Hello,

We sell rehabilitation equipment from a catalogue to hospitals, clinics and care homes. Therapists keep asking us for a weight-bearing walking lift: a wheeled walker that raises a harnessed patient from a seat, then takes part of the weight off the legs while they practise walking. We expect to sell 150 a year, as a middle-priced product.

The heaviest patient is 100 kg. For walking, the therapist chooses a relief of up to 40 kg and must be able to read it. It has to follow the body as it rises and falls by about 20 mm in each step. The harness hangs by two loops at the hips, 380 to 500 mm apart. We must reach them at 700 mm above the floor for a seated patient, and hold them at 950 mm with 40 kg of relief. A full lift should take 30 s at most. Patients will lean on the handlebar with up to 300 N.

It must go round the front of a wheelchair up to 620 mm wide, pass a 900 mm doorway and be no longer than 1,150 mm. Stored empty, it should be under 700 mm wide. We want a mass of 35 kg. With 100 kg hanging it mustn't tip on a 10 degree slope. Therapist and patient must each be able to lock it by hand, with no more than 120 N.

Power is a 24 V rechargeable battery, 150 W at most, with 20 lifts a charge and charging from 100 to 240 V mains. If the power fails, the patient must neither drop nor be left hanging. It works indoors, is wiped with disinfectant, and will be assessed as a hoist to ISO 10535.

Our shop machines, cuts, forms, welds and paints metal, and has small printers and a router. Regular suppliers do castings, mouldings, forgings, extrusions, springs, heat treatment, plating, circuit boards and drives.

Kind regards

# The design

**1. Lifting and walking are two load cases**

Lifting puts 100 kg, 981 N, on two hooks: 490 N each. Walking puts up to 196 N on each, and they must move with the body. A stiff powered lift does the first job and a spring in each suspension arm does the second. When the whole weight hangs, the springs lie on metal stops.

**2. A swinging arm, not a sliding column**

A column needs 250 mm of travel for the brief's heights, plus about 100 mm for the sinking springs. With the patient 0.6 m behind it, its guides carry 589 N m: 3.9 kN on each pad if the pads are 150 mm apart.

An arm that swings on top of a leaning mast needs one pin. It turns from -28 to +25 degrees and takes the empty hooks from 604 to 1,193 mm. The price is that the hooks also move fore and aft.

**3. The patient stays ahead of the rear wheels**

With 100 kg on the stops, the hooks lie at most 774 mm behind the castor swivels. The rear axles are at 825 mm, so the load stays about 50 mm inside the wheelbase. That sets the length of the legs.

**4. Ten kilonewtons behind the mast**

The actuator pushes on two gussets behind the hub. Its lever shrinks from 91 mm at the bottom to 68 mm at the top, so the top decides: 981 N × 0.531 m, plus about 20 N m for the arm itself, over 0.068 m, is 7.9 kN. I buy a sealed 24 V, 10 kN unit. Its stroke is 78 mm, or 26 s at 3 mm/s. The screw locks itself, so lost power can't drop the patient. If the handset fails, a button on the control box lowers it; without power, a ring on the actuator does.

The hub turns on a 16 mm pin in two bronze bushes. The pin carries about 7 kN: 7,000 / (2 × 20 × 16) = 11 MPa. Sintered bronze is commonly rated at about 10 MPa while turning, so longer or PTFE-lined bushes must be chosen; the model doesn't have them yet.

**5. The spring hides in the arm's own axis**

A coil spring at 50 mm radius would need 1.5 kN and would stand out beside the patient. A torsion bar fits inside a 46 mm cylinder that wipes clean.

- Its waist is 9 mm, with 177 mm between its tapers. 80,000 × 644 / 177 gives 291 N m/rad; the tapers bring it to about 280.
- 20 kg at the hook makes 73 N m and 15 degrees of twist.
- Metal stops end the twist at 19 degrees, where the bar carries 93 N m: 16 × 93,000 / (π × 9³) = 650 MPa. That needs a yield of √3 × 650 = 1,130 MPa, and 42CrMo4 is commonly tempered to 900, so a harder temper must be specified and its fatigue life worked out before release.
- Polyurethane buffers meet the stops at 17 degrees and quiet the landing.

The 20 mm arm rods are 7075 aluminium: 490 N × 272 mm / 785 mm³ = 170 MPa, against a yield of about 500. Each arm also swings 9 degrees either way, which sets the hooks 342 to 558 mm apart.

**6. Steel tube carries the overhang**

Mast, lift arm, base loop, keel and cross tube are S355, which yields at 355 MPa.

- Mast, 42 × 3: about 1.35 kN across its top, 338 mm above the gussets, makes 456 N m. Over 3,350 mm³ that is 136 MPa in bending.
- Lift arm, 38 × 5: about 500 N m above its gussets, over 3,800 mm³, is 132 MPa.

A bent keel and two gussets tie the mast's foot to a cross tube, so the front loop doesn't hold the mast alone.

**7. Legs that spread for the chair and fold for the cupboard**

Fixed parallel legs on the 526 mm track would never admit a 620 mm chair. Fixed spread legs would not store under 700 mm. So each leg turns 13 degrees on a 12 mm pin, and a spring plunger drops into one of two holes. The rear wheels run straight only when spread; folding is for storage.

**8. One castor lock, two hands**

Pedals on the castors are out of the patient's reach. I use central-lock castors joined by an 11 mm hexagon shaft, and link it to a lever at the mast and a bar before the patient. I allow 8 N m at the shaft:

- Lever: 8 × 68/65 / 0.208 m = 40 N.
- Patient's bar: 8 × 68/65 × 55/50 / 0.14 m = 66 N, rising to an estimated 93 N.

Pressed down is locked, so a patient who leans on the bar keeps the lock on. Toe pedals lock the rear wheels separately.

**9. Reading the relief**

A potentiometer on each arm reads its twist and a tilt sensor corrects for reach. On the stops twist says nothing, so a strain gauge on the lift arm reads the whole load. The board halts a lift at the chosen relief and refuses to raise at 110 kg. It can never start a lift: the handset's keys switch the relay lines themselves.

The display's lead runs inside mast and arm, with a free loop and a coupling at the hub. The actuator's lead is clipped to a gusset.

**10. Making 150 a year**

- Frame plates: laser-cut, some folded. No tooling.
- Frame tubes: sawn or bent, notched and welded in jigs. Pivots are reamed after welding, because welding pulls them out of line.
- Pins, axles and torsion bars: turned. The bar's waist is ground after hardening.
- Knuckles and arm roots: milled from 7075. Spring bodies: turned and milled from 6061.
- Levers and links: laser-cut plate and rod, chromed or stainless.
- Pedals and display cover: moulded, with draft. Their tools are spread over few pieces.
- Bought: actuator, control box, battery, castors, wheels, handset, handlebar stem, bearings, rod ends.

**11. Assembly and service**

1. Weld base, legs and lift arm; ream, paint, press in bushes, bond the gauge to bare steel.
2. Fit castors, hexagon shaft, crank and flag.
3. Build wheels and pedals into the legs; pin the legs on.
4. Screw on the control box.
5. Pin on the lift arm, then the actuator.
6. Fit the spring units, slide in the torsion bars from outside, pin on the arms.
7. Fit display, stem and handlebar.
8. Fit brake bar, battery, lever and links; set the links' lengths.
9. Hang the handset, plug in, calibrate with weights and run a loaded cycle.

A torsion bar comes out behind a cap with two screws. The battery lifts off its plate.

**12. Check against the brief**

- 100 kg: met for actuator, arm rods, mast and lift arm by the sums above; open for torsion bars and lift bushes until they are changed as said there; base, legs, hooks, welds and proof load to be tested.
- 40 kg relief: met, at 15 of the 19 degrees. Readable: not shown, as the display faces the patient and the therapist reads it from beside; it must be turned or repeated if trials show it can't be read there. Accuracy to be tested.
- 20 mm of gait: met. At 40 kg about 13 mm remain before the buffers and 26 mm before metal, against 10 mm each way.
- Loops 380 to 500 mm apart: met, 342 to 558 mm.
- Heights: met, 604 mm empty and about 1,090 mm at 40 kg.
- 30 s: met at rated speed, 26 s; to be confirmed loaded.
- 300 N on the handlebar: met for the bar, about 135 of 355 MPa with the load at a corner; stem and post to be tested.
- 620 mm chair: met, 698 mm between screw heads at the wheels. A chair that wide enters about 330 mm before the legs touch it.
- Doorway and length: met, 804 mm wide and about 1,010 mm long.
- Storage: met, about 610 mm with the castors trailing.
- 35 kg: missed. The pieces add up to about 39 kg. Losing 4 kg would take at least a lithium battery and lighter frame tubes, with strength and tipping worked out again, so I ask the buyer before release: will 39 kg do, or is 35 kg worth that cost? The model doesn't have the lithium battery or the lighter tubes yet.
- 10 degree slope: estimated to tip at 14 degrees; to be tested.
- 120 N at the locks: to be tested.
- 150 W: not shown. At rated current it is 24 V × 6 A = 144 W for the actuator and about 2 W for the display, but relay coils and a freshly charged battery's higher voltage can use up the rest. The draw must be measured, and the current limited if it is too high.
- 20 lifts: 20 × 6 A × 26 s = 0.87 Ah of 2.9 Ah; to be tested.
- Mains charging: met by the control box, whose charger takes 100 to 240 V.
- Power failure: the screw locks itself, so the patient can't drop; manual lowering under load to be tested.
- Disinfectant and ISO 10535: to be tested.
- Middle price: not costed; parts, tools and labour must be priced before release.

Trade-offs I accept: a plain spring lets the relief vary by about 4 N per millimetre of gait. The patient's bar, linked across the lift joint, drifts about 22 degrees against the lift arm over a full lift while locked.

design.py (build123d, millimetres) builds the pieces and their assembly, and ends with product, the parts list, where each made piece names the folder of its shop programs. Its other words: bodies: what moves as one, the first standing still; joins: how the copies of a body hold; joints: a tree, each at 0 in the pose drawn; stops: copies that meet at the end of a range; loops: pins that close a linkage; couples: gears, screws, belts and cables; rolls: how it runs on the floor; cables: drawn only; order: each copy with the way it comes from, and how far; show: about six seconds of the product at work; along: threaded on before the wire is fixed; bends: pressed aside as the other moves; carries: the load of its use; yearly: how many are made in a year; spec: the ratings, loads, sizes and flows of such a product; drives: what moves each axis; tools: tool points with their payload; unit: two parts of one bought reducer or screw. Part 1 of 4:

FILE: design.py
"""Weight-bearing walking assist lift. The mast end is the front (-y); +x is the patient's left."""

from math import acos, asin, atan2, cos, degrees, dist, radians, sin, sqrt, tan

from build123d import *



def polar(radius, angle, about=(0, 0)):
    return about[0] + radius * cos(radians(angle)), about[1] + radius * sin(radians(angle))


def bearing_of(a, b):
    return degrees(atan2(b[1] - a[1], b[0] - a[0]))


def leaned(origin, lean, behind, along):
    """(y, z) of a place beside a tube that leans rearward from origin."""
    return polar(along, 90 - lean, polar(behind, -lean, origin))


# Fits and common fastenings
LEAD_IN, DRAFT, DRILL_POINT = 0.5, 1, 0.3
RUNNING, END_PLAY = 0.04, 0.6  # off the shaft, and between folded or welded cheeks
BEARING_TIGHT, PLASTIC_TIGHT, STRETCH = 0.02, 0.08, 0.97  # of bearing seats, of plastic rings, and of what is soft
CLEAR = {2: 2.4, 3: 3.4, 4: 4.5, 5: 5.5, 6: 6.6, 8: 9}
PIN_THREAD, PIN_THREAD_DEPTH = 6, 14  # tapped ends of the pivot pins
THIN_THREAD, SMALL_THREAD, SMALL_THREAD_DEPTH, CROSS_THREAD = 3, 4, 8, 6
WASHER_D, WASHER_T = 22, 2  # ISO 7094 M6
GROMMET_HOLE, LEAD_D = 14, 5  # the holes pass the plugs of a finished lead
HEX = 11  # across flats, the castor cams' standard hexagon
HEX_PLAY = 0.1

# Base
HALF_TRACK = 263
RAIL_W, RAIL_H, RAIL_WALL, RAIL_R = 30, 50, 2.5, 10
RAIL_Z = 320
RAIL_UNDER = RAIL_Z - RAIL_H / 2
FRONT_Y, LOOP_R = -108, 90
HINGE_Y, RAIL_PAST = 260, 16
TUBE_D, TUBE_WALL = 32, 2  # cross tube, keel and castor posts
CROSS_Y, CROSS_WALL = 200, 4
CROSS_L = 2 * HALF_TRACK - RAIL_W
POST_Z, POST_SADDLE, POST_WALL = 175, 5, 2.5
POST_L = RAIL_UNDER + POST_SADDLE - POST_Z
SHAFT_Z, SHAFT_HOLE = 260, 16
STEM_SCREW_UP = 16
BRACE, BRACE_WALL, BRACE_R = 20, 2, 3
BRACE_FROM, BRACE_TO = 11, 212
SLEEVE_D, SLEEVE_BORE, SLEEVE_L = 22, 16, 80
LUG_T, LUG_R, LUG_L, LUG_NECK = 8, 17, 62, 48  # its round back clears the bend of the leg's yoke
SLEEVE_Z = RAIL_UNDER - BRACE - LUG_T
LOCK_R, LOCK_THREAD, LOCK_PITCH, LOCK_PIN, LOCK_HOLE, LOCK_STROKE, LOCK_EDGE = 80, 16, 1.5, 8, 8.2, 8, 13  # the legs' indexing plungers
FOOT_Z, FOOT_T, FOOT_W, FOOT_L, FOOT_R = 335, 5, 90, 62, 20
FOOT_Y = FRONT_Y + RAIL_W / 2
WRAP_T, WRAP_LEG = 1.5, 24  # the sleeve on the loop, before the mast's foot
VENT = 6  # for welding closed tubes
CROSS_VENT_AT = 50  # from one end of the cross tube, where it bends least
KEEL_R, KEEL_RISE, KEEL_SHORT = 66, 30, 6
KEEL_OUT = polar(KEEL_R, KEEL_RISE - 90)
KEEL_RUN = (CROSS_Y - KEEL_OUT[0]) / cos(radians(KEEL_RISE))
KEEL_Z = RAIL_Z - KEEL_RUN * sin(radians(KEEL_RISE)) - KEEL_OUT[1]
KEEL_DROP = FOOT_Z - FOOT_T - KEEL_Z

# Mast
MAST_D, MAST_WALL, MAST_LEAN = 42, 3, 28
MAST_FOOT = (-KEEL_R, FOOT_Z)
HUB_UP = 510
HUB = leaned(MAST_FOOT, MAST_LEAN, 0, HUB_UP)
FORK_T, FORK_BEND, FORK_GAP, FORK_R, FORK_DEEP = 6, 10, 66, 27, 45
MAST_L = HUB_UP - FORK_DEEP - FORK_T
MAST_CABLE_UP = (62, 420)  # where the lead goes into the mast and out again
LIFT_PIN_D = 16
GUSSET_T, GUSSET_GAP, EYE_LOBE = 4, TUBE_D, 18
LOWER_EYE = leaned(MAST_FOOT, MAST_LEAN, 46, 162)
GUSSET_UP = 172
GUSSET_HEEL, GUSSET_ARCH, GUSSET_WAIST = (FOOT_Y + FOOT_L + 1, 312), (14, 285, 20), (150, 400, 50)
GUSSET_WINDOW = [(-10, 348, 10), (36, 330, 10), (66, 338, 10), (14, 396, 10)]
CLIP_AT, CLIP_THREAD = (120, 343), 5
WRAP_D, CLIP_W, CLIP_T, CLIP_REACH = 18, 10, 1.2, 17  # the spiral wrap on the actuator's lead, and its P-clip
EYE_PIN_D, EYE_HEAD_D, EYE_HEAD_T, EYE_PIN_L = 12, 18, 3, 45
EYE_GRIP, EYE_GROOVE, EYE_GROOVE_W, EYE_CLIP_T = GUSSET_GAP + 2 * GUSSET_T + END_PLAY, 9, 1.15, 1.1  # DIN 6799, 9
EYE_W = GUSSET_GAP - END_PLAY
BOX_BACK = 32
BOX_PLATE_T, BOX_PLATE_W, BOX_PLATE_FROM, BOX_PLATE_TO = 3, 84, 125, 436
BOX_SCREW_X, BOX_SCREW_UP = 33, (145, 240)
TONGUE_W, TONGUE_T, TONGUE_L, TONGUE_ROOT, TONGUE_PLAY, BARB_W, BARB, BARB_L = 28, 3, 22, 422, 0.2, 14, 0.5, 3.7  # the battery's hook and catch
SADDLE_W, SADDLE_WRAP, SADDLE_UP = 48, 8, (200, 384)
BOX_WINDOW = (44, 150, 10)  # between the saddles

# Legs and rear wheels
LEG_W, LEG_H, LEG_WALL, LEG_R = 30, 45, 2.5, 6
LEG_SPLAY, LEG_SLOPE, LEG_OFFSET = 13, 23, 4
LEG_OVERRUN = 1.2  # from the holes of the lock to the stops, so that the plunger drops in before the painted faces meet
LOCK_HOLES = [polar(LOCK_R, step * LEG_SPLAY - 90) for step in (0, 1)]
YOKE_T, YOKE_BEND, YOKE_W, YOKE_BACK = 6, 10, 46, 24
YOKE_TOP, YOKE_TOP_R, YOKE_BOTTOM, YOKE_BOTTOM_R = 20, 10, LOCK_R + 16, 16
THRUST_D, THRUST_T = 24, 1.5
YOKE_GAP = SLEEVE_L + 2 * THRUST_T + END_PLAY
YOKE_H = YOKE_GAP + 2 * YOKE_T
YOKE_Z = SLEEVE_Z - THRUST_T + YOKE_GAP / 2 - RUNNING
CHEEK_T, CHEEK_TOP, CHEEK_BOTTOM = 3, 13, 41
LUG_STOP_R, LUG_STOP_AT = 8, 28  # the shoulder on which the spread leg's outer cheek lands
LUG_STOP = polar(LUG_STOP_AT, -90 - LEG_OVERRUN, polar(YOKE_W / 2 - LUG_STOP_R, -LEG_OVERRUN))
LEG_PIN_D, LEG_BUSH_L = 12, 15
WHEEL_Y, WHEEL_D, WHEEL_W, WHEEL_CORE = 825, 75, 23, 56
HOUSING_T, HOUSING_FRONT_T, HOUSING_BROW, AXLE_PIN_L = 3, 4, 12, 41
HOUSING_GAP = AXLE_PIN_L + 0.4  # room for the paint, and to slide the pins in
HOUSING_FRONT, HOUSING_REAR, HOUSING_UNDER, HOUSING_TOP, HOUSING_DIP = 65, 49, 12, 94, 81
HOUSING_HOLES = {"axle": (0, 0), "pedal": (0, 65), "tie": (-50, 3)}
LEG_RUN = WHEEL_Y - HOUSING_FRONT - HINGE_Y - YOKE_BACK - YOKE_T
LEG_L = LEG_RUN / cos(radians(LEG_SPLAY)) / cos(radians(LEG_SLOPE))
WHEEL_X = HALF_TRACK + LEG_OFFSET + LEG_RUN * tan(radians(LEG_SPLAY))
AXLE_PIN_D, AXLE_THREAD, AXLE_THREAD_DEPTH = 8, 5, 9
SPACER_D, SPACER_BORE = 12, 8.2
WHEEL_SPACER_L = (AXLE_PIN_L - WHEEL_W) / 2
PEDAL_W, PEDAL_TURN, PEDAL_RING_GAP, PEDAL_HEEL = 30, 34, 1.75, (22, 42, 5)
PEDAL_WALL, PEDAL_WEB, PEDAL_HUB, PEDAL_BORE = 2.8, 1.8, 15, 8.2
LEAF_W, LEAF_T, LEAF_UP, LEAF_TO, LEAF_BITE = 26, 0.8, WHEEL_D / 2 + 1, 24, 1
LEDGE_W, LEDGE_L, LEDGE_T, LEDGE_FROM = 30, 14, 6, HOUSING_FRONT_T - HOUSING_FRONT
LEAF_SCREWS = [(LEDGE_FROM + LEDGE_L / 2, side * LEAF_W / 4) for side in (1, -1)]
PEDAL_CAM_R, PEDAL_CAM_FLAT, PEDAL_BOSS_R = 6, (-2.5, 16), 13.5  # the flat's ends, before and behind dead centre when it is on
PEDAL_CAM_DEEP = HOUSING_HOLES["pedal"][1] - WHEEL_D / 2 - LEAF_T + LEAF_BITE - PEDAL_CAM_R
PEDAL_CAM = [(*polar(PEDAL_CAM_DEEP, PEDAL_TURN - 90, polar(end, PEDAL_TURN)), PEDAL_CAM_R) for end in PEDAL_CAM_FLAT]

# Castors
CASTOR_D, CASTOR_W, CASTOR_CORE, CASTOR_TRAIL = 150, 32, 114, 44
STEM_D, STEM_L = 28, 100  # central-lock stem 28, hexagon 11
STEM_SEAT, STEM_SEAT_L = STEM_D + 0.1, STEM_L + 2  # reamed once the post is welded in
HOOD_W, HOOD_TOP = 60, 169
HOOD_GUARD, HOOD_TURRET = 23, 56
HOOD_ROWS = [(72, 38, 106, 56), (100, 38, 110, 59), (125, 38, 107, 60), (143, 37, 87, 60), (153, 34, 64, 57), (156, 29, 52, 50)]  # height, reach before and behind the swivel, width
CAM_TURN = 30  # from free to locked, or to straight ahead
LOCKED = -CAM_TURN  # with the patient's bar pressed down, away from the head: a hand that holds it or leans on it as the lift sinks keeps the castors locked

# Lift arm and head
ARM_D, ARM_WALL, ARM_LEAN = 38, 5, 35
ARM_FROM, ARM_STRAIGHT, ARM_R, ARM_BEND, ARM_TAIL = 9, 292, 76, 59, 60
ARM_CENTRE = (ARM_R, ARM_STRAIGHT)
ARM_KNEE = polar(ARM_R, 180 - ARM_BEND, ARM_CENTRE)
ARM_HEAD = polar(ARM_TAIL, 90 - ARM_BEND, ARM_KNEE)
ARM_CABLE_AT = ((0, 105), polar(14, 90 - ARM_BEND, ARM_KNEE))
HEAD = leaned(HUB, ARM_LEAN, *ARM_HEAD)
LIFT_RANGE = (-28, 25)  # between the actuator's limit switches
LIFT_BUSH_L, LIFT_FLANGE_D, LIFT_FLANGE_T = 20, 28, 3  # ISO 2795
HUB_D, HUB_BORE, HUB_L = 40, 22, FORK_GAP - 2 * LIFT_FLANGE_T - END_PLAY
ARM_EYE, ARM_GUSSET_UP = (86, 31), 178
UPPER_EYE = leaned(HUB, ARM_LEAN, *ARM_EYE)
HEAD_D, HEAD_HALF = 50, 88
HEAD_CORE, HEAD_ROOM, HEAD_MOUTH, HEAD_SEAT, HEAD_SEAT_L = 23, 43.4, 20, 44, 30  # solid under the lift arm's weld, and bored from both ends
HEAD_THREAD, HEAD_SCREW_HOLE = 8, 8.4  # ISO 273 fine, as the screws carry the stops' torque
SPIGOT_D = HEAD_SEAT - 0.1
DROOP, TOE_IN, SUSPENSION_TURN = 14, 9, 19
BODY_D, BODY_FROM, BODY_TO, BODY_BORE = 46, 60, 197, 28
BODY_SCREW_X, BODY_SCREW_SPREAD = 76, 55
BODY_SEAM_X, BODY_SEAM_W, BODY_SEAM_D = 175, 1, 45
BEARING_D, BEARING_BORE, BEARING_W = 32, 20, 7  # 6804
OUTER_BEARING_X, SEAT_LEAD_IN = 183, 0.25
INNER_SEAT, INNER_JOURNAL = BEARING_D - BEARING_TIGHT, BEARING_BORE - BEARING_TIGHT  # the inner bearing is pressed into the body, and slides on the axle
OUTER_SEAT, OUTER_JOURNAL = BEARING_D + BEARING_TIGHT, BEARING_BORE + BEARING_TIGHT / 2  # the outer one is pressed on the axle, and slides into the body
KNUCKLE_X, KNUCKLE_W, KNUCKLE_R = 198, 41, 26
SWING_X, SWING_Y, FORK_EDGE, FORK_CORNER = 27, 41, 14, 4  # the pin on which an arm swings sideways, and the cheeks round it
DOG_R, DOG_SPREAD, DOG_H, DOG_PLAY, POCKET_W = 19, 32, 14.5, 0.3, 6  # the stops: two round-ended dogs in two pockets
DOG_BORE, DOG_D = 2 * (DOG_R + DOG_PLAY) - POCKET_W, 2 * (DOG_R - DOG_PLAY) + POCKET_W
BUFFER_D, BUFFER_SEAT, BUFFER_L, BUFFER_TURN = 6, 6.1, 6, 2  # a buffer gives 0.7 mm in its seat, and then the dog lands on metal
BODY_CLOCK = (SUSPENSION_TURN - BUFFER_TURN) / 2  # of the dogs from the middle of their pockets, while the arm is empty
POCKET_SPREAD = DOG_SPREAD + BODY_CLOCK + BUFFER_TURN
BUFFER_ANGLE = DOG_SPREAD + BODY_CLOCK + 2 * degrees(asin((POCKET_W + BUFFER_D) / 4 / DOG_R))
BUFFER_SEATS = [polar(DOG_R, middle + end * BUFFER_ANGLE) for end in (1, -1) for middle in (0, 180)]
AXLE_FROM, AXLE_BORE, AXLE_COLLAR, AXLE_RELIEF, AXLE_SEAT, AXLE_TIGHT = 40, 16, 23.5, 19.6, 18, 0.08
AXLE_SHOULDER, AXLE_TO = OUTER_BEARING_X + BEARING_W, KNUCKLE_X + AXLE_SEAT - 1
AXLE_WAIST = (BODY_FROM + BEARING_W + 1, OUTER_BEARING_X - 1)
CIRCLIP_GROOVE, CIRCLIP_GROOVE_W, CIRCLIP_T = 19, 1.3, 1.2  # DIN 471, 20
SENSOR_W, SENSOR_STAND, SENSOR_SCREW_R, SENSOR_THREAD, SENSOR_THREAD_DEPTH = 9, 4, 19, 2.5, 6
SENSOR_FACE, SENSOR_HUB = BODY_FROM - SENSOR_STAND - SENSOR_W, 6
WIRE_HOLE_X, WIRE_HOLE = 32, GROMMET_HOLE
NECK, NECK_L, NECK_NOSE, NECK_HEEL = 26, 72, 13, 8
SWING_BUSH_D, SWING_BUSH_L, WAVE_T, WAVE_GAP = 14, 10, 0.5, 0.7  # ISO 3547 and DIN 137
SWING_GAP = THRUST_T + NECK + WAVE_GAP
SWING_FLOOR = SWING_Y - NECK_NOSE * cos(radians(TOE_IN)) - NECK_HEEL * sin(radians(TOE_IN))  # the root's heels land on it, toed in and toed out
SWING_GRIP, SWING_PIN_L = 2 * KNUCKLE_R + 0.3, 2 * KNUCKLE_R + 5
CAP_D, CAP_T, CAP_SCREW_R = 42, 2, 14
TORSION_FROM, TORSION_TO = 0.2, KNUCKLE_X + KNUCKLE_W - 0.2
TORSION_HEX, TORSION_HEX_L, TORSION_D, TORSION_TAPER, TORSION_BLEND, TORSION_MOUTH = 13, 24, 9, 7, 10, 16
TORSION_SLACK = degrees(HEX_PLAY * sqrt(3) / TORSION_HEX)  # in each socket; they are clocked to take it up
ROD_D, ROD_FROM, ROD_TO, ROD_SCREW_AT = 20, 22, 340, 42
ARM_SLEEVE_D, ARM_SLEEVE_FROM, ARM_SLEEVE_L = 27, 73, 244
HOOK_D, HOOK_AT, HOOK_R, HOOK_DROP, HOOK_RISE = 8, ROD_TO - 13, 17, 20, 21
HOOK_BORE, HOOK_FLAT, HOOK_FLAT_FROM, HOOK_TOP = 8.1, 4, HOOK_AT - 10, 14  # the shank passes through the rod, and hangs by a lock nut on a flat
HOOK_CROSS_Z, HOOK_CROSS_HOLE, HOOK_SPOT_X, HOOK_SPOT_D = -3, 4.1, 7, 8  # a screw through rod and shank clocks the hook, and bears it too
BALL_D, HOOK_THREAD_L = 18, 12
POINTER_W, POINTER_T, POINTER_L, POINTER_SCREW_X = 10, 2, 128, (9, 31)
GAUGE_AT, GAUGE_W, GAUGE_L, GAUGE_H = 18, 14, 18, 4  # the load gauge, on the lift arm between handle post and head

# Display
DISPLAY_TILT, DISPLAY_W, DISPLAY_H, DISPLAY_R, DISPLAY_UP = 47, 190, 106, 12, 23
DISPLAY_PLATE_T, COVER_H, COVER_WALL, COVER_DRAFT, COVER_EDGE, COVER_RIM = 3, 34, 2.5, 5, 5, 12
COVER_SCREWS, COVER_BOSS, COVER_WASHER_T = (156, 72), 10, 0.8
GASKET_W, GASKET_T, GASKET_GAP = 5, 1.5, 1
COVER_UP = DISPLAY_PLATE_T + GASKET_GAP
DISPLAY_FOIL, DISPLAY_FOIL_T = (86, 38, 6), 0.25
BOARD_W, BOARD_H, BOARD_T, BOARD_SCREWS, BOARD_UP = 140, 64, 1.6, (96, 48), 15
BOARD_R, BOARD_HOLE, LCD_BOARD_HOLE, STANDOFF_D = 3, 3.2, 2.2, 4.2
PLUG_X, PLUG_Y = 63, 17  # the board's connectors for supply, handset and both arms
KEY_PLUG_X, TOP_PLUG_Y = 34, 26  # those for both keys, and between them the load gauge's
HANDSET_AT, PANEL_THREAD = (62, -38), 12  # the socket of the handset's lead
SUPPLY_AT = (-HANDSET_AT[0], HANDSET_AT[1])  # the socket of the lead from the control box
GAUGE_HOLE_AT = (0, HANDSET_AT[1])
HANDSET_PLUG, SUPPLY_PLUG = (12, 15, 44), (8, 10, 34)  # IEC 61076-2-101 and -104: thread, body, and reach behind the plate
LCD, LCD_BEZEL, LCD_SCREWS, LCD_HOLE, LCD_PINS = (80, 36), (73, 25, 9.4), (75, 31), 2.5, (-12.95, 15.5)  # the standard 1602 module, and the middle of its one row of pins
LCD_UP, LCD_THREAD, LCD_WINDOW = 7, 2, (66, 18)  # on four spacers, with its bezel 0.9 under the cover
KEY_X, KEY_THREAD, KEY_PITCH, KEY_HOLE, KEY_L = 54, 12, 0.75, 12.2, 13  # sealed 12 mm panel buttons

# Handlebar and handset
POST_LEAN, POST_SEAT = 53, 9
STUB_D, STUB_UNDER, STUB_UP = 20, 13, 78  # the post is welded to it all round
HANDLE_POST_D, HANDLE_POST_WALL, HANDLE_POST_FROM, HANDLE_POST_L = 25.4, 2.6, 22, 186  # 1 inch steerer
STEM_UP, STEM_REACH, STEM_RISE = 115, 75, 10
STEM_HOLES, STEM_LOCK_HOLE = [STEM_UP + 25 * k for k in range(3)], 6.1  # a screw passes through the post, and one through the bar
BAR_D, BAR_WALL, BAR_HALF, BAR_DEEP, BAR_R, BAR_GAP, BAR_TILT = 22.2, 2, 240, 215, 66, 60, 11  # 7/8 inch bar
FOAM_D, FOAM_FROM = 35, 22
PEG_D, PEG_ON_ARM, PEG_REACH, PEG_R, PEG_RISE = 8, 235, (33, -62), 12, 36
HANDSET_W, HANDSET_T, HANDSET_L, HANDSET_TURN = 46, 22, 138, 45

# Brake linkage
LEVER_UP, LEVER_X, LEVER_T = 350, 70, 8
LEVER = leaned(MAST_FOOT, MAST_LEAN, 0, LEVER_UP)
STUD_D, STUD_FROM, LEVER_JOURNAL, LEVER_BORE, BUSH_FLANGE_T = 20, 14, 12, 16, 2
STUD_SHOULDER, STUD_END = LEVER_X - BUSH_FLANGE_T, LEVER_X + LEVER_T + 0.2
LEVER_LOW_R, LEVER_LOW, LEVER_HIGH_R, LEVER_HIGH, LEVER_NOSE, LEVER_REACH = 68, 176, 50, 140, 100, 208
LEVER_ROD_D, LEVER_BEND, LEVER_TIP_X, LEVER_GRIP_D, LEVER_GRIP_L = 10, 15, -38, 16, 88
CRANK_R, CRANK_ANGLE, CRANK_HUB, CRANK_END, CRANK_SCREW_ANGLE = 65, 186, 15, 11, 60
CRANK_CORNERS = [(*polar(82, 26), 3), (*polar(54, 42), 3)]
SHAFT_PLAY, SHAFT_SPARE = 0.3, 3  # washer and collar locate it on the left post; the right end takes up the frame's width
SHAFT_END = {1: HALF_TRACK + TUBE_D / 2 + SHAFT_PLAY, -1: -HALF_TRACK - TUBE_D / 2 - SHAFT_SPARE}
COLLAR_D, COLLAR_BORE, COLLAR_W = 22, 13, 12  # DIN 705
FLAG_R, FLAG_W, FLAG_T = 92, 12, 2  # shows the castors' setting on the left rail
BRAKE_ON_ARM = (33, 268)
BRAKE = leaned(HUB, ARM_LEAN, *BRAKE_ON_ARM)
BRAKE_TUBE_D, BRAKE_TUBE_WALL, BRAKE_TUBE_HALF = 22, 3, 88
BRAKE_ROD_D, BRAKE_HALF, BRAKE_REACH, BRAKE_ANGLE, BRAKE_BEND, BRAKE_IN = 12, 135, 140, -32, 18, 66
BRAKE_GRIP_D, BRAKE_GRIP_WALL, BRAKE_GRIP_HALF, BRAKE_SCREW_X = 18, 2.9, 112, 92
BRAKE_CRANK_R, BRAKE_CRANK_ANGLE = 55, 160  # the upper link passes close by the hub: the grip stays 40 clear of the head, at any lift and setting
BRAKE_CRANK_X = BRAKE_TUBE_HALF + BUSH_FLANGE_T + 0.3
BRAKE_COLLAR_D, WELD_PLAY = 27, 0.2
LINK_D, LINK_THREAD_L, ROD_END_L, ROD_END_IN, ROD_END_W = 8, 24, 36, 14, 12  # ISO 12240-4 rod ends, M8
SHORT_SPACER_L, LONG_SPACER_D = 5, 14
LONG_SPACER_L = BRAKE_CRANK_X + SHORT_SPACER_L - LEVER_X
LOW_LINK = (polar(LEVER_LOW_R, LEVER_LOW, LEVER), polar(CRANK_R, CRANK_ANGLE, (0, SHAFT_Z)))
HIGH_LINK = (polar(LEVER_HIGH_R, LEVER_HIGH, LEVER), polar(BRAKE_CRANK_R, BRAKE_CRANK_ANGLE, BRAKE))
LOW_LINK_L, HIGH_LINK_L = (dist(*ends) - 2 * (ROD_END_L - ROD_END_IN) for ends in (LOW_LINK, HIGH_LINK))

# Actuator, control box and battery: sealed bought units
EYE_SPAN = dist(LOWER_EYE, UPPER_EYE)
CASE_FROM, CASE_TO, CASE_NOSE, CASE_BELLY, CASE_WALL, MOTOR_BACK = 26, 232, 23, 36, 2.5, 68
CASE_SCREW_D, CASE_SCREW_L, CASE_PILOT, CASE_NECK, CASE_SEAT = 3, 35, 2.4, 30, 21
CASE_SCREWS = [(30, 38), (28, 114), (28, 214)]
FLUTE_Y, FLUTE_FROM, FLUTE_R, FLUTE_DEEP = 18, 104, 40, 4  # the hollow in each flank, between guide tube and motor
CASE_RIBS, CASE_RIB_W, CASE_RIB_H = (48, 70, 92), 4, 1.2
GUIDE_D, GUIDE_TO, RAM_D, RAM_BORE, RAM_L, SPINDLE_D, SPINDLE_LEAD = 34, 290, 25, 20, 210, 14, 3
GEAR_Z, GEAR_W, OUTPUT_GEAR, PINION = 57, 12, 36, 18
IDLER = MOTOR_BACK - (OUTPUT_GEAR + PINION) / 2
IDLER_BACK = (OUTPUT_GEAR + IDLER) / 2
GEAR_PLATE_Z, LEAD_BACK = 76, 36
SWITCH, SWITCH_Y, SWITCH_UP = (6.4, 10, 20), 22, (GEAR_PLATE_Z + 18, GEAR_PLATE_Z + 109)
BOX_FROM, BOX_L, BATTERY_L, BOX_DEEP, BOX_HALF, BOX_SPLIT, BOX_WALL = 118, 142, 234, 82, 56, 36, 2.5
FOIL_W, FOIL_L, CASE_SCREW_X, STOP_UP, STOP_D = 54, 123, 48, 108, 32
LOWERING_AT, LOWERING_D = (12, 80), 4
PANEL_H, PANEL_EDGE, PACK_GRIP = 0.8, 2.5, (64, 14, 5)  # the raised field on the battery's front, and the grip on its top
CONTACT_X, CONTACT_Y, CONTACT_D, CONTACT_L = 24, -7, 7, 10
BATTERY_SCREW_UP, CONTROL_SCREW_UP, SOCKET_X = (13, 118, 214), (11, 130), (-26, 0, 26)
CELL_W, CELL_Y, CELL_H, CELL_PITCH = 79, (-69, -13), 99, 108
CELLS_UP = (BOX_WALL, BOX_WALL + CELL_PITCH)

UP = (Align.CENTER, Align.CENTER, Align.MIN)
CUT = Mode.SUBTRACT


# Features that many pieces share
def round_bar(d, start, end, mode=Mode.ADD, axis="z", at=(0, 0)):
    """A cylinder from start to end along an axis; at: its place on the other two, in the order x, y, z."""
    middle = (start + end) / 2
    place, turn = {"z": ((*at, middle), (0, 0, 0)), "x": ((middle, *at), (0, 90, 0)), "y": ((at[0], middle, at[1]), (90, 0, 0))}[axis]
    with Locations(place):
        Cylinder(d / 2, abs(end - start), rotation=turn, mode=mode)


def drafted_boss(d, root, tip, mode=Mode.ADD, draft=DRAFT):
    """Along z, with the diameter d at its root."""
    length = abs(tip - root)
    with Locations((0, 0, (root + tip) / 2)):
        Cone(d / 2, d / 2 - length * tan(radians(draft)), length, rotation=(0 if tip > root else 180, 0, 0), mode=mode)


def drill_point(d, at, way, axis="z", mode=CUT):
    """The cone that a drill leaves, from its full diameter at this place on the axis; way: 1 or -1 along it."""
    with Locations(Plane(Vector(**{axis.upper(): at}), z_dir=Vector(**{axis.upper(): way}))):
        Cone(d / 2, 0, DRILL_POINT * d, align=UP, mode=mode)


def block(x, y, z, mode=Mode.ADD):
    with Locations((sum(x) / 2, sum(y) / 2, sum(z) / 2)):
        Box(abs(x[1] - x[0]), abs(y[1] - y[0]), abs(z[1] - z[0]), mode=mode)


def outline(circles):
    """The face inside a belt run anticlockwise round circles (x, y, r): r 0 is a corner, a negative r a hollow."""
    runs = []
    for a, b in zip(circles, circles[1:] + circles[:1]):
        side = bearing_of(a, b) - degrees(acos((a[2] - b[2]) / dist(a[:2], b[:2])))
        runs.append((polar(a[2], side, a), polar(b[2], side, b)))
    with BuildSketch() as face:
        with BuildLine():
            for (start, end), (onward, _) in zip(runs, runs[1:] + runs[:1]):
                run = Line(start, end)
                if dist(end, onward) > 1e-6:
                    TangentArc(end, onward, tangent=run % 1)
        make_face()
    return face.sketch


def sector(inner, outer, start, end):
    with BuildSketch() as face:
        with BuildLine():
            for r in (inner, outer):
                CenterArc((0, 0), r, start, end - start)
            for angle in (start, end):
                Line(polar(inner, angle), polar(outer, angle))
        make_face()
    return face.sketch


def hexagon(flats):
    with BuildSketch() as face:
        RegularPolygon(flats / 2, 6, major_radius=False)
    return face.sketch


def box_section(w, h, wall, r):
    with BuildSketch() as face:
        RectangleRounded(w, h, r)
        RectangleRounded(w - 2 * wall, h - 2 * wall, r - wall, mode=CUT)
    return face.sketch


def folded_u(gap, t, r, legs):
    """Section of a U: its inner floor lies on y = 0 and its legs rise."""
    with BuildSketch() as face:
        for grow, mode in ((t, Mode.ADD), (0, CUT)):
            with Locations((0, legs)):
                RectangleRounded(gap + 2 * grow, 2 * (legs + grow), r + grow, mode=mode)
        with Locations((0, legs)):
            Rectangle(2 * gap, 2 * legs, align=(Align.CENTER, Align.MIN), mode=CUT)
    return face.sketch


def bent_tube(path, d, wall=None):
    with BuildPart() as part:
        with BuildSketch(Plane(path @ 0, z_dir=path % 0)):
            Circle(d / 2)
            if wall:
                Circle(d / 2 - wall, mode=CUT)
        sweep(path=path)
    return part.part


def ring(d, bore, length, edge=0):
    with BuildPart() as part:
        round_bar(d, 0, length)
        round_bar(bore, 0, length, CUT)
        if edge:
            chamfer(part.edges().filter_by(GeomType.CIRCLE), edge)
    return part.part


def tapped_pin(d, length, thread, depth):
    with BuildPart() as part:
        round_bar(d, 0, length)
        chamfer(part.edges().filter_by(GeomType.CIRCLE), LEAD_IN)
        round_bar(thread, 0, depth, CUT)
        round_bar(thread, length - depth, length, CUT)
    return part.part


def clevis_pin(grip, length):
    with BuildPart() as part:
        round_bar(EYE_HEAD_D, -EYE_HEAD_T, 0)
        round_bar(EYE_PIN_D - RUNNING, 0, length)
        ends = part.edges().filter_by(GeomType.CIRCLE).sort_by(Axis.Z)
        chamfer([ends[0], ends[-1]], LEAD_IN)
        with Locations((0, 0, grip)):
            add(ring(EYE_HEAD_D, EYE_GROOVE, EYE_GROOVE_W), mode=CUT)
    return part.part


# Base
def make_base_loop():
    with BuildPart() as part:
        end = HINGE_Y + RAIL_PAST
        with BuildLine() as path:
            FilletPolyline((HALF_TRACK, end), (HALF_TRACK, FRONT_Y), (-HALF_TRACK, FRONT_Y), (-HALF_TRACK, end), radius=LOOP_R)
        sweep(Plane.XZ.offset(-end) * Pos(HALF_TRACK, 0) * box_section(RAIL_W, RAIL_H, RAIL_WALL, RAIL_R), path=path.line)
        with Locations((HALF_TRACK, HINGE_Y), (-HALF_TRACK, HINGE_Y)):
            Cylinder(SLEEVE_D / 2, RAIL_H, mode=CUT)
    return part.part


def make_loop_sleeve():
    """Wraps the loop from the front."""
    with BuildPart() as part:
        extrude(Plane((0, 0, 0), x_dir=(0, 0, 1), z_dir=(-1, 0, 0)) * folded_u(RAIL_H + WELD_PLAY, WRAP_T, RAIL_R, WRAP_LEG), amount=FOOT_W / 2, both=True)
    return part.part


def make_cross_tube():
    with BuildPart() as part:
        add(ring(TUBE_D, TUBE_D - 2 * CROSS_WALL, CROSS_L))
        round_bar(VENT, 0, TUBE_D, CUT, "x", (0, CROSS_VENT_AT))  # vent
    return part.part


def make_castor_post():
    with BuildPart() as part:
        add(ring(TUBE_D, TUBE_D - 2 * POST_WALL, POST_L))
        round_bar(STEM_SEAT, 0, STEM_SEAT_L, CUT)
        drill_point(STEM_SEAT, STEM_SEAT_L, 1)
        chamfer(part.edges().group_by(Axis.Z)[0].sort_by(SortBy.RADIUS)[0], LEAD_IN)
        with BuildSketch(Plane.XZ):
            with Locations((0, RAIL_Z - POST_Z)):
                RectangleRounded(RAIL_W, RAIL_H, RAIL_R)
        extrude(amount=TUBE_D, both=True, mode=CUT)
        round_bar(SHAFT_HOLE, -TUBE_D, TUBE_D, CUT, "x", (0, SHAFT_Z - POST_Z))
        round_bar(CLEAR[6], -TUBE_D, 0, CUT, "y", (0, STEM_SCREW_UP))
    return part.part


def make_brace():
    with BuildPart() as part:
        extrude(Plane.XZ.offset(-BRACE_TO) * box_section(BRACE, BRACE, BRACE_WALL, BRACE_R), amount=BRACE_TO - BRACE_FROM)
        Cylinder(TUBE_D / 2, 2 * BRACE, mode=CUT)
    return part.part


def make_hinge_sleeve():
    return ring(SLEEVE_D, SLEEVE_BORE, SLEEVE_L, LEAD_IN)


def make_lock_lug():
    """Its flanks meet the leg's cheeks, and end the swing. It is turned over for the right side."""
    with BuildPart() as part:
        with BuildSketch():
            add(outline([(0, 0, LUG_R), (0, -LUG_L, BRACE / 2), (*LUG_STOP, LUG_STOP_R)]))
            add(outline([(0, -LUG_NECK, BRACE / 2), *[(*at, LOCK_EDGE) for at in LOCK_HOLES]]))
            Circle((SLEEVE_D + WELD_PLAY) / 2, mode=CUT)
        extrude(amount=LUG_T)
        for at in LOCK_HOLES:
            round_bar(LOCK_HOLE, 0, LUG_T, CUT, at=at)
    return part.part


def make_foot_plate():
    with BuildPart() as part:
        with BuildSketch() as plate:
            Rectangle(FOOT_W, FOOT_L, align=(Align.CENTER, Align.MIN))
            fillet(plate.vertices().group_by(Axis.Y)[-1], FOOT_R)
            with Locations((0, MAST_FOOT[0] - FOOT_Y)):
                Circle(VENT / 2, mode=CUT)  # vent
        extrude(amount=FOOT_T)
    return part.part


def make_keel():
    """Lies in its own xy plane, about the centre of its bend."""
    with BuildPart() as part:
        with BuildLine() as path:
            Line((-KEEL_R, KEEL_DROP), (-KEEL_R, 0))
            CenterArc((0, 0), KEEL_R, 180, 90 + KEEL_RISE)
            Line(KEEL_OUT, polar(KEEL_RUN - KEEL_SHORT, KEEL_RISE, KEEL_OUT))
        add(bent_tube(path.wire(), TUBE_D, TUBE_WALL))
        round_bar(TUBE_D, -TUBE_D, TUBE_D, CUT, at=polar(KEEL_RUN, KEEL_RISE, KEEL_OUT))
    return part.part


def make_mast():
    with BuildPart() as part:
        round_bar(MAST_D, -MAST_D, MAST_L)
        round_bar(MAST_D - 2 * MAST_WALL, -MAST_D, MAST_L, CUT)
        split(bisect_by=Plane.XY.rotated((MAST_LEAN, 0, 0)))
        round_bar(STUD_D, 0, MAST_D, CUT, "x", (0, LEVER_UP))
        for up in MAST_CABLE_UP:
            round_bar(GROMMET_HOLE, -MAST_D, 0, CUT, "x", (0, up))
    return part.part


def make_base_gusset():
    """Its x and y are the product's y and z."""
    flank = sqrt(MAST_D**2 - GUSSET_GAP**2) / 2
    heel = (FOOT_Z + 1 - leaned(MAST_FOOT, MAST_LEAN, flank, 0)[1]) / cos(radians(MAST_LEAN))
    cross = (CROSS_Y, RAIL_Z)
    keel_edge = polar(2, KEEL_RISE - 90, cross)
    with BuildPart() as part:
        with BuildSketch():
            add(outline([(*leaned(MAST_FOOT, MAST_LEAN, flank, GUSSET_UP), 0), (*leaned(MAST_FOOT, MAST_LEAN, flank, heel), 0), (GUSSET_HEEL[0], FOOT_Z + 1, 0),
                         (*GUSSET_HEEL, 0), (*GUSSET_ARCH[:2], -GUSSET_ARCH[2]), (*polar(-KEEL_RUN + 40, KEEL_RISE, keel_edge), 0), (*keel_edge, 0),
                         (*polar(TUBE_D / 2 + 4, 90, cross), 0), (*GUSSET_WAIST[:2], -GUSSET_WAIST[2]), (*LOWER_EYE, EYE_LOBE)]))
            add(outline(GUSSET_WINDOW), mode=CUT)
            for centre, d in ((cross, TUBE_D), (LOWER_EYE, EYE_PIN_D), (CLIP_AT, CLIP_THREAD)):
                with Locations(centre):
                    Circle(d / 2, mode=CUT)
        extrude(amount=GUSSET_T)
    return part.part


def mast_fork_cheek():
    with BuildSketch() as face:
        Circle(FORK_R)
        Rectangle(2 * FORK_R, FORK_DEEP + FORK_T, align=(Align.CENTER, Align.MAX))
    return face.sketch


def make_mast_fork():
    with BuildPart() as part:
        extrude(Plane.XZ * Pos(0, -FORK_DEEP) * folded_u(FORK_GAP, FORK_T, FORK_BEND, FORK_DEEP + FORK_R + 1), amount=FORK_R, both=True)
        extrude(Plane.YZ * mast_fork_cheek(), amount=FORK_GAP, both=True, mode=Mode.INTERSECT)
        round_bar(LIFT_PIN_D, -FORK_GAP, FORK_GAP, CUT, "x")
    return part.part


def make_box_saddle():
    with BuildPart() as part:
        with BuildSketch():
            with Locations((0, -SADDLE_WRAP)):
                Rectangle(SADDLE_W, BOX_BACK - BOX_PLATE_T - SADDLE_WRAP, align=(Align.CENTER, Align.MAX))
            Circle(MAST_D / 2, mode=CUT)
        extrude(amount=GUSSET_T)
    return part.part


def make_box_plate():
    with BuildPart() as part:
        with BuildSketch():
            with Locations((0, (BOX_PLATE_FROM + BOX_PLATE_TO) / 2)):
                RectangleRounded(BOX_PLATE_W, BOX_PLATE_TO - BOX_PLATE_FROM, 6)
            with Locations((0, (sum(SADDLE_UP) + GUSSET_T) / 2)):
                RectangleRounded(*BOX_WINDOW, mode=CUT)
            with Locations((0, TONGUE_ROOT - LEAD_IN)):
                Rectangle(TONGUE_W + 2 * TONGUE_PLAY, TONGUE_L, align=(Align.CENTER, Align.MIN), mode=CUT)
            with Locations((0, TONGUE_ROOT - TONGUE_L + BARB_L)):
                Rectangle(BARB_W + 2, BARB_L + 1, align=(Align.CENTER, Align.MAX), mode=CUT)
            with Locations([(side * BOX_SCREW_X, up) for side in (1, -1) for up in BOX_SCREW_UP]):
                Circle(CLEAR[5] / 2, mode=CUT)
        extrude(amount=BOX_PLATE_T)
    return part.part


def make_lever_stud():
    with BuildPart() as part:
        round_bar(STUD_D, STUD_FROM, STUD_SHOULDER)
        round_bar(LEVER_JOURNAL - RUNNING, STUD_SHOULDER, STUD_END)
        ends = part.edges().filter_by(GeomType.CIRCLE).sort_by(Axis.Z)
        chamfer([ends[0], ends[-1]], LEAD_IN)
        round_bar(PIN_THREAD, STUD_END - PIN_THREAD_DEPTH, STUD_END, CUT)
    return part.part


# Legs
def make_leg_tube():
    """Both ends are cut to the same compound mitre, so that one piece serves left and right."""
    mitre = Vector(cos(radians(LEG_SPLAY)) * cos(radians(LEG_SLOPE)), sin(radians(LEG_SPLAY)), cos(radians(LEG_SPLAY)) * sin(radians(LEG_SLOPE)))
    with BuildPart() as part:
        extrude(Plane.YZ * box_section(LEG_W, LEG_H, LEG_WALL, LEG_R), amount=LEG_L / 2 + LEG_H, both=True)
        for way in (1, -1):
            split(bisect_by=Plane((way * LEG_L / 2, 0, 0), z_dir=-way * mitre))
    return part.part


def yoke_flange(reach, corner):
    with BuildSketch() as face:
        with Locations((0, YOKE_BACK + YOKE_T)):
            Rectangle(YOKE_W, YOKE_BACK + YOKE_T + reach, align=(Align.CENTER, Align.MAX))
        fillet(face.vertices().group_by(Axis.Y)[0], corner)
    return face.sketch


def make_leg_yoke():
    with BuildPart() as part:
        extrude(Plane.XY * yoke_flange(YOKE_TOP, YOKE_TOP_R), amount=YOKE_H / 2)
        extrude(Plane.XY * yoke_flange(YOKE_BOTTOM, YOKE_BOTTOM_R), amount=-YOKE_H / 2)
        section = Plane((0, YOKE_BACK, 0), x_dir=(0, 0, 1), z_dir=(1, 0, 0)) * folded_u(YOKE_GAP, YOKE_T, YOKE_BEND, YOKE_BACK + YOKE_BOTTOM + 1)
        extrude(section, amount=YOKE_W, both=True, mode=Mode.INTERSECT)
        round_bar(LEG_PIN_D, -YOKE_H, YOKE_H, CUT)
        round_bar(LOCK_THREAD, -YOKE_H, 0, CUT, at=(0, -LOCK_R))
    return part.part


def make_leg_cheek():
    """Closes a side of the yoke. Its x and y are the product's y and z."""
    corner, half = YOKE_BEND + YOKE_T - 1, YOKE_H / 2 - 1
    back = YOKE_BACK + YOKE_T - 1 - corner
    with BuildPart() as part:
        extrude(outline([(back, corner - half, corner), (back, half - corner, corner), (3 - CHEEK_TOP, half - 3, 3), (-CHEEK_BOTTOM, 3 - half, 3)]), amount=CHEEK_T)
    return part.part


def make_wheel_cheek():
    """About the axle: x runs rearward and y up."""
    with BuildPart() as part:
        with BuildSketch():
            add(outline([(-HOUSING_FRONT, -HOUSING_UNDER, 0), (0, 8 - HOUSING_UNDER, 8), (HOUSING_REAR - 6, 6, 6), (HOUSING_REAR - 6, HOUSING_DIP - 3, 6),
                         (0, HOUSING_DIP + 80, -80), (HOUSING_BROW - HOUSING_FRONT, HOUSING_TOP, 0), (-HOUSING_FRONT, HOUSING_TOP, 0)]))
            with Locations(*HOUSING_HOLES.values()):
                Circle(CLEAR[AXLE_THREAD] / 2, mode=CUT)
        extrude(amount=HOUSING_T)
    return part.part


def make_wheel_front():
    # Welded between the two cheeks, as a U so deep won't fold
    with BuildPart() as part:
        block((-HOUSING_GAP / 2, HOUSING_GAP / 2), (-HOUSING_UNDER, HOUSING_TOP), (0, HOUSING_FRONT_T))
    return part.part


def make_leg_pin():
    return tapped_pin(LEG_PIN_D - RUNNING, YOKE_H, PIN_THREAD, PIN_THREAD_DEPTH)


def make_wheel_pin():
    return tapped_pin(AXLE_PIN_D - RUNNING / 2, AXLE_PIN_L, AXLE_THREAD, AXLE_THREAD_DEPTH)


def make_wheel_spacer():
    return ring(SPACER_D, SPACER_BORE, WHEEL_SPACER_L)


def make_leaf_ledge():
    """About the axle: x runs rearward."""
    with BuildPart() as part:
        block((LEDGE_FROM, LEDGE_FROM + LEDGE_L), (-LEDGE_W / 2, LEDGE_W / 2), (0, LEDGE_T))
        for at in LEAF_SCREWS:
            round_bar(SMALL_THREAD, 0, LEDGE_T, CUT, at=at)
    return part.part


def make_brake_leaf():
    """Lies between cam and tread and takes the tread's drag, so that the wheel can't throw the pedal off."""
    start = LEDGE_FROM + 2
    with BuildPart() as part:
        with BuildSketch():
            with Locations(((start + LEAF_TO) / 2, 0)):
                RectangleRounded(LEAF_TO - start, LEAF_W, 3)
            with Locations(*LEAF_SCREWS):
                Circle(CLEAR[SMALL_THREAD] / 2, mode=CUT)
        extrude(amount=LEAF_T)
    return part.part


def make_pedal():
    """A rocker about its pivot: x runs rearward and y up. Off, its nose rests on the housing; on, its cam has passed dead centre and lies flat on the leaf."""
    nose = HOUSING_TOP - HOUSING_HOLES["pedal"][1]
    corners = [(-32, nose - 18, -18), (0, 0, PEDAL_BOSS_R), *PEDAL_CAM, PEDAL_HEEL, (-22, 88, -50)]
    with BuildPart() as part:
        extrude(outline([(-HOUSING_FRONT + 2, nose + 4, 4), *corners]), amount=PEDAL_W / 2, both=True, taper=DRAFT)
        core = outline([(-HOUSING_FRONT + 2, nose + 4, 4 - PEDAL_WALL), *[(x, y, r - PEDAL_WALL) for x, y, r in corners]])
        for side, hub in ((1, HOUSING_GAP / 2 - PEDAL_RING_GAP), (-1, HOUSING_GAP / 2)):
            extrude(Pos(0, 0, side * PEDAL_W / 2) * core, amount=(PEDAL_W - PEDAL_WEB) / 2, dir=(0, 0, -side), taper=DRAFT, mode=CUT)
            drafted_boss(PEDAL_HUB, 0, side * hub)
            drafted_boss(PEDAL_BORE, 0, side * hub, CUT, -0.6 * DRAFT)
        fillet([e for e in part.edges() if all(abs(abs(v.Z) - PEDAL_WEB / 2) < 0.01 for v in (e @ 0, e @ 1))], 0.7)
    return part.part


# Lift arm
def make_lift_arm():
    """Lies in its own xy plane: y runs up the straight from the hub."""
    with BuildPart() as part:
        with BuildLine() as path:
            Line((0, ARM_FROM), (0, ARM_STRAIGHT))
            bend = CenterArc(ARM_CENTRE, ARM_R, 180, -ARM_BEND)
            Line(bend @ 1, polar(-ARM_FROM, 90 - ARM_BEND, ARM_HEAD))
        add(bent_tube(path.wire(), ARM_D, ARM_WALL))
        round_bar(HUB_D, -ARM_D, ARM_D, CUT)
        round_bar(HEAD_D, -ARM_D, ARM_D, CUT, at=ARM_HEAD)
        for at in ARM_CABLE_AT:
            round_bar(GROMMET_HOLE, -ARM_D, 0, CUT, at=at)
    return part.part


def make_hub():
    return ring(HUB_D, HUB_BORE, HUB_L, LEAD_IN)


def make_lift_pin():
    return tapped_pin(LIFT_PIN_D - RUNNING, FORK_GAP + 2 * FORK_T, PIN_THREAD, PIN_THREAD_DEPTH)


ARM_FLANK = sqrt(ARM_D**2 - GUSSET_GAP**2) / 2


def make_arm_gusset():
    with BuildPart() as part:
        with BuildSketch():
            add(outline([(ARM_FLANK, ARM_GUSSET_UP, 0), (ARM_FLANK, -HUB_D / 2 - 2, 0), (*ARM_EYE, EYE_LOBE), (ARM_FLANK + 6, ARM_GUSSET_UP, 0)]))
            Circle(HUB_D / 2, mode=CUT)
            with Locations(ARM_EYE):
                Circle(EYE_PIN_D / 2, mode=CUT)
        extrude(amount=GUSSET_T)
    return part.part


def make_eye_pin():
    return clevis_pin(EYE_GRIP, EYE_PIN_L)


def make_brake_lug():
    """About the brake bar's axis, square to the lift arm."""
    foot = ARM_FLANK - BRAKE_ON_ARM[0]
    with BuildPart() as part:
        with BuildSketch():
            add(outline([(foot, 21, 0), (foot, -21, 0), (0, 0, BRAKE_TUBE_D / 2 + 5)]))
            Circle((BRAKE_TUBE_D + WELD_PLAY) / 2, mode=CUT)
        extrude(amount=GUSSET_T)
    return part.part


def make_brake_tube():
    return ring(BRAKE_TUBE_D, BRAKE_TUBE_D - 2 * BRAKE_TUBE_WALL, 2 * BRAKE_TUBE_HALF)


def radial(x, angle, radius):
    """On a cylinder about x: z points outward, at angle from +y."""
    return Pos(x, *polar(radius, angle)) * Rot(angle - 90, 0, 0)


BODY_SCREW_ANGLES = (-90 - BODY_SCREW_SPREAD, -90 + BODY_SCREW_SPREAD)
HEAD_SCREWS = [(side * BODY_SCREW_X, angle - BODY_CLOCK) for side in (1, -1) for angle in BODY_SCREW_ANGLES]
WIRE_HOLES = [(side * WIRE_HOLE_X, 90 - DISPLAY_TILT + DROOP) for side in (1, -1)]
PLATE_HOLES = [(WIRE_HOLE_X, DISPLAY_UP), (-WIRE_HOLE_X, DISPLAY_UP), GAUGE_HOLE_AT]


def make_head_tube():
    """y points along the suspension arms. Its solid middle holds both torsion bars."""
    with BuildPart() as part:
        round_bar(HEAD_D, -HEAD_HALF, HEAD_HALF, axis="x")
        for side in (1, -1):
            round_bar(HEAD_ROOM, side * HEAD_CORE, side * HEAD_HALF, CUT, "x")
            round_bar(HEAD_SEAT, side * (HEAD_HALF - HEAD_SEAT_L), side * HEAD_HALF, CUT, "x")
            drill_point(HEAD_MOUTH, side * HEAD_CORE, -side, "x")
        rims = part.edges().filter_by(GeomType.CIRCLE).group_by(Axis.X)
        chamfer(rims[0] + rims[-1], LEAD_IN)
        extrude(Plane.YZ * Rot(0, 0, 2 * TORSION_SLACK) * hexagon(TORSION_HEX + HEX_PLAY), amount=HEAD_CORE, both=True, mode=CUT)
        for holes, d in ((HEAD_SCREWS, HEAD_SCREW_HOLE), (WIRE_HOLES, WIRE_HOLE)):
            with Locations([radial(x, angle, HEAD_D / 2) for x, angle in holes]):
                Cylinder(d / 2, HEAD_D / 2, mode=CUT)
    return part.part

def make_display_plate():
    with BuildPart() as part:
        with BuildSketch():
            RectangleRounded(DISPLAY_W, DISPLAY_H, DISPLAY_R)
            with GridLocations(*COVER_SCREWS, 2, 2):
                Circle(SMALL_THREAD / 2, mode=CUT)
            with GridLocations(*BOARD_SCREWS, 2, 2):
                Circle(STANDOFF_D / 2, mode=CUT)
            with Locations(*PLATE_HOLES):
                Circle(WIRE_HOLE / 2, mode=CUT)
            with Locations(HANDSET_AT, SUPPLY_AT):
                Circle(PANEL_THREAD / 2 + 0.25, mode=CUT)
        extrude(amount=DISPLAY_PLATE_T)
    return part.part


STUB_NOTCH = POST_LEAN - POST_SEAT  # between the stub and the square to the arm's crown


def make_post_stub():
    with BuildPart() as part:
        round_bar(STUB_D, -STUB_UNDER, STUB_UP)
        with Locations(Rot(-STUB_NOTCH, 0, 0) * Pos(0, 0, -ARM_D / 2)):
            Cylinder(ARM_D / 2, 4 * ARM_D, rotation=(90, 0, 0), mode=CUT)
    return part.part


PEG_RUN = Vector(*PEG_REACH, -PEG_REACH[1] * tan(radians(ARM_LEAN)))  # from the arm's axis, square to it


def make_handset_peg():
    with BuildPart() as part:
        with BuildLine() as path:
            FilletPolyline(PEG_RUN.normalized() * ARM_D / 2, PEG_RUN, PEG_RUN + (0, 0, PEG_RISE), radius=PEG_R)
        add(bent_tube(path.wire(), PEG_D))
    return part.part


# Suspension
def arc_slots(spread):
    """Two round-ended arcs on the dogs' circle, that reach so far to each side of x."""
    with BuildSketch() as face:
        for middle in (0, 180):
            SlotArc(Edge.make_circle(DOG_R, start_angle=middle - spread, end_angle=middle + spread), POCKET_W)
    return face.sketch


def make_spring_body():
    """x counts from the middle of the head; the dogs lie on y, and reach into the knuckle. Their ends fit those of its pockets, and bear 55 MPa with 50 kg on the hook."""
    with BuildPart() as part:
        round_bar(SPIGOT_D, BODY_FROM, HEAD_HALF, axis="x")
        round_bar(BODY_D, HEAD_HALF, BODY_TO, axis="x")
        round_bar(BODY_BORE, BODY_FROM, BODY_TO, CUT, "x")
        round_bar(INNER_SEAT, BODY_FROM, BODY_FROM + BEARING_W, CUT, "x")
        round_bar(OUTER_SEAT, OUTER_BEARING_X, BODY_TO, CUT, "x")
        chamfer(part.edges().filter_by(GeomType.CIRCLE).group_by(Axis.X)[0], LEAD_IN)
        chamfer(part.edges().filter_by(GeomType.CIRCLE).group_by(Axis.X)[-1].sort_by(SortBy.RADIUS)[0], SEAT_LEAD_IN)
        with Locations(Plane.YZ.offset(BODY_SEAM_X)):
            add(ring(BODY_D + 1, BODY_SEAM_D, BODY_SEAM_W), mode=CUT)
        with BuildSketch(Plane.YZ.offset(BODY_TO)):
            add(arc_slots(DOG_SPREAD))
            Circle(DOG_D / 2, mode=Mode.INTERSECT)
            Circle(DOG_BORE / 2, mode=CUT)
        extrude(amount=DOG_H, dir=(1, 0, 0))
        with Locations([radial(BODY_SCREW_X, angle, SPIGOT_D / 2) for angle in BODY_SCREW_ANGLES]):
            Cylinder(HEAD_THREAD / 2, SPIGOT_D / 2, mode=CUT)
        for side in (1, -1):
            round_bar(SENSOR_THREAD, BODY_FROM, BODY_FROM + SENSOR_THREAD_DEPTH, CUT, "x", (0, side * SENSOR_SCREW_R))
    return part.part


def make_arm_axle():
    """z counts from the middle of the head."""
    with BuildPart() as part:
        round_bar(INNER_JOURNAL, AXLE_FROM, AXLE_WAIST[0])
        with BuildSketch(Plane.XZ):
            Polygon((0, AXLE_WAIST[0]), *axle_relief(), (0, AXLE_WAIST[1]), align=None)
        revolve(axis=Axis.Z)
        round_bar(OUTER_JOURNAL, AXLE_WAIST[1], AXLE_SHOULDER)
        round_bar(AXLE_COLLAR, AXLE_SHOULDER, KNUCKLE_X)
        round_bar(BEARING_BORE + AXLE_TIGHT, KNUCKLE_X, AXLE_TO)
        ends = part.edges().filter_by(GeomType.CIRCLE).sort_by(Axis.Z)
        chamfer([ends[0], ends[-1]], LEAD_IN)
        with Locations((0, 0, BODY_FROM - CIRCLIP_GROOVE_W)):
            add(ring(AXLE_COLLAR, CIRCLIP_GROOVE, CIRCLIP_GROOVE_W), mode=CUT)
        round_bar(AXLE_BORE, AXLE_FROM, AXLE_TO, CUT)
    return part.part


def axle_relief():
    """(r, z) of the waist between the two bearing seats."""
    start, end = AXLE_WAIST
    return [(INNER_JOURNAL / 2, start), (AXLE_RELIEF / 2, start + 2), (AXLE_RELIEF / 2, end - 2), (OUTER_JOURNAL / 2, end)]


TORSION_CORNER, TORSION_TIP = 7.6, TORSION_HEX / 2 - LEAD_IN  # radii that clear the hexagon, and that lead it into its sockets


def torsion_waist():
    """From one hexagon to the other: x along the bar, and y its radius."""
    start, end = TORSION_FROM + TORSION_HEX_L, TORSION_TO - TORSION_HEX_L
    with BuildLine() as line:
        FilletPolyline((start, TORSION_CORNER), (start + TORSION_TAPER, TORSION_D / 2), (end - TORSION_TAPER, TORSION_D / 2), (end, TORSION_CORNER), radius=TORSION_BLEND)
    return line.wire()


def make_torsion_bar():
    """280 N m a radian, 2 N a mm at the hook: 20 kg there twists it 15 of its 19 degrees, and leaves 26 mm for the gait. The metal stop holds it to 650 MPa."""
    edge = TORSION_CORNER - TORSION_TIP
    with BuildPart() as part:
        extrude(Plane.YZ.offset(TORSION_FROM) * hexagon(TORSION_HEX), amount=TORSION_TO - TORSION_FROM)
        waist = torsion_waist()
        with BuildSketch():
            with BuildLine():
                add(waist)
                Polyline(waist @ 1, (TORSION_TO - edge, TORSION_CORNER), (TORSION_TO, TORSION_TIP), (TORSION_TO, 0), (TORSION_FROM, 0), (TORSION_FROM, TORSION_TIP), (TORSION_FROM + edge, TORSION_CORNER), waist @ 0)
            make_face()
        revolve(axis=Axis.X, mode=Mode.INTERSECT)
    return part.part


def knuckle_side():
    """Seen along the axle: x runs along the arm."""
    with BuildSketch() as face:
        Circle(KNUCKLE_R)
        Rectangle(SWING_Y + FORK_EDGE, 2 * KNUCKLE_R, align=(Align.MIN, Align.CENTER))
        fillet(face.vertices().group_by(Axis.X)[-1], FORK_CORNER)
    return face.sketch


def make_knuckle():
    """x runs outward from its inner face. It is symmetric about z = 0, and is turned over for the right side."""
    with BuildPart() as part:
        round_bar(2 * KNUCKLE_R, 0, SWING_X - FORK_EDGE, axis="x")
        extrude(Plane.YZ.offset(KNUCKLE_W) * knuckle_side(), amount=2 * FORK_EDGE, dir=(-1, 0, 0))
        block((0, KNUCKLE_W), (SWING_FLOOR, SWING_Y + FORK_EDGE), (-SWING_GAP / 2, SWING_GAP / 2), CUT)
        round_bar(SWING_BUSH_D, -KNUCKLE_R, KNUCKLE_R, CUT, at=(SWING_X, SWING_Y))
        extrude(Plane.YZ * arc_slots(POCKET_SPREAD), amount=DOG_H, dir=(1, 0, 0), mode=CUT)
        for at in BUFFER_SEATS:
            round_bar(BUFFER_SEAT, 0, BUFFER_L, CUT, "x", at)
        round_bar(BEARING_BORE, 0, AXLE_SEAT, CUT, "x")
        extrude(Plane.YZ * hexagon(TORSION_HEX + HEX_PLAY), amount=KNUCKLE_W, mode=CUT)
        drill_point(TORSION_MOUTH, KNUCKLE_W, -1, "x")
        for side in (1, -1):
            round_bar(SMALL_THREAD, KNUCKLE_W - SMALL_THREAD_DEPTH, KNUCKLE_W, CUT, "x", (side * CAP_SCREW_R, 0))
            for x in POINTER_SCREW_X:
                round_bar(SMALL_THREAD, side * (KNUCKLE_R - SMALL_THREAD_DEPTH), side * KNUCKLE_R, CUT, at=(x, 0))
    return part.part


def root_plan():
    """About the swing pin: y runs along the arm."""
    heel = (NECK / 2, (NECK / 2 - NECK_HEEL) * tan(radians(TOE_IN)) - NECK_NOSE)
    corners = [(NECK_HEEL, -NECK_NOSE), heel, (NECK / 2, NECK_L)]
    with BuildSketch() as face:
        Polygon(*corners, *[(-x, y) for x, y in reversed(corners)], align=None)
    return face.sketch


def make_arm_root():
    with BuildPart() as part:
        extrude(root_plan(), amount=NECK / 2, both=True)
        round_bar(EYE_PIN_D, -NECK, NECK, CUT)
        round_bar(SMALL_THREAD, 0, NECK, CUT, "x")
        round_bar(ROD_D, ROD_FROM, NECK_L, CUT, "y")
        round_bar(CLEAR[CROSS_THREAD], -NECK, NECK, CUT, at=(0, ROD_SCREW_AT))
    return part.part


def make_swing_pin():
    return clevis_pin(SWING_GRIP, SWING_PIN_L)


def make_knuckle_cap():
    with BuildPart() as part:
        with BuildSketch():
            Circle(CAP_D / 2)
            with PolarLocations(CAP_SCREW_R, 2):
                Circle(CLEAR[4] / 2, mode=CUT)
        extrude(amount=CAP_T)
    return part.part


def make_pointer():
    """Runs inward under the spring body, and shows the twist on a label on the head."""
    with BuildPart() as part:
        with BuildSketch():
            add(outline([(POINTER_SCREW_X[1], 0, POINTER_W / 2), (-POINTER_L, 0, POINTER_W / 2 - 2)]))
            with Locations([(x, 0) for x in POINTER_SCREW_X]):
                Circle(CLEAR[4] / 2, mode=CUT)
        extrude(amount=POINTER_T)
    return part.part
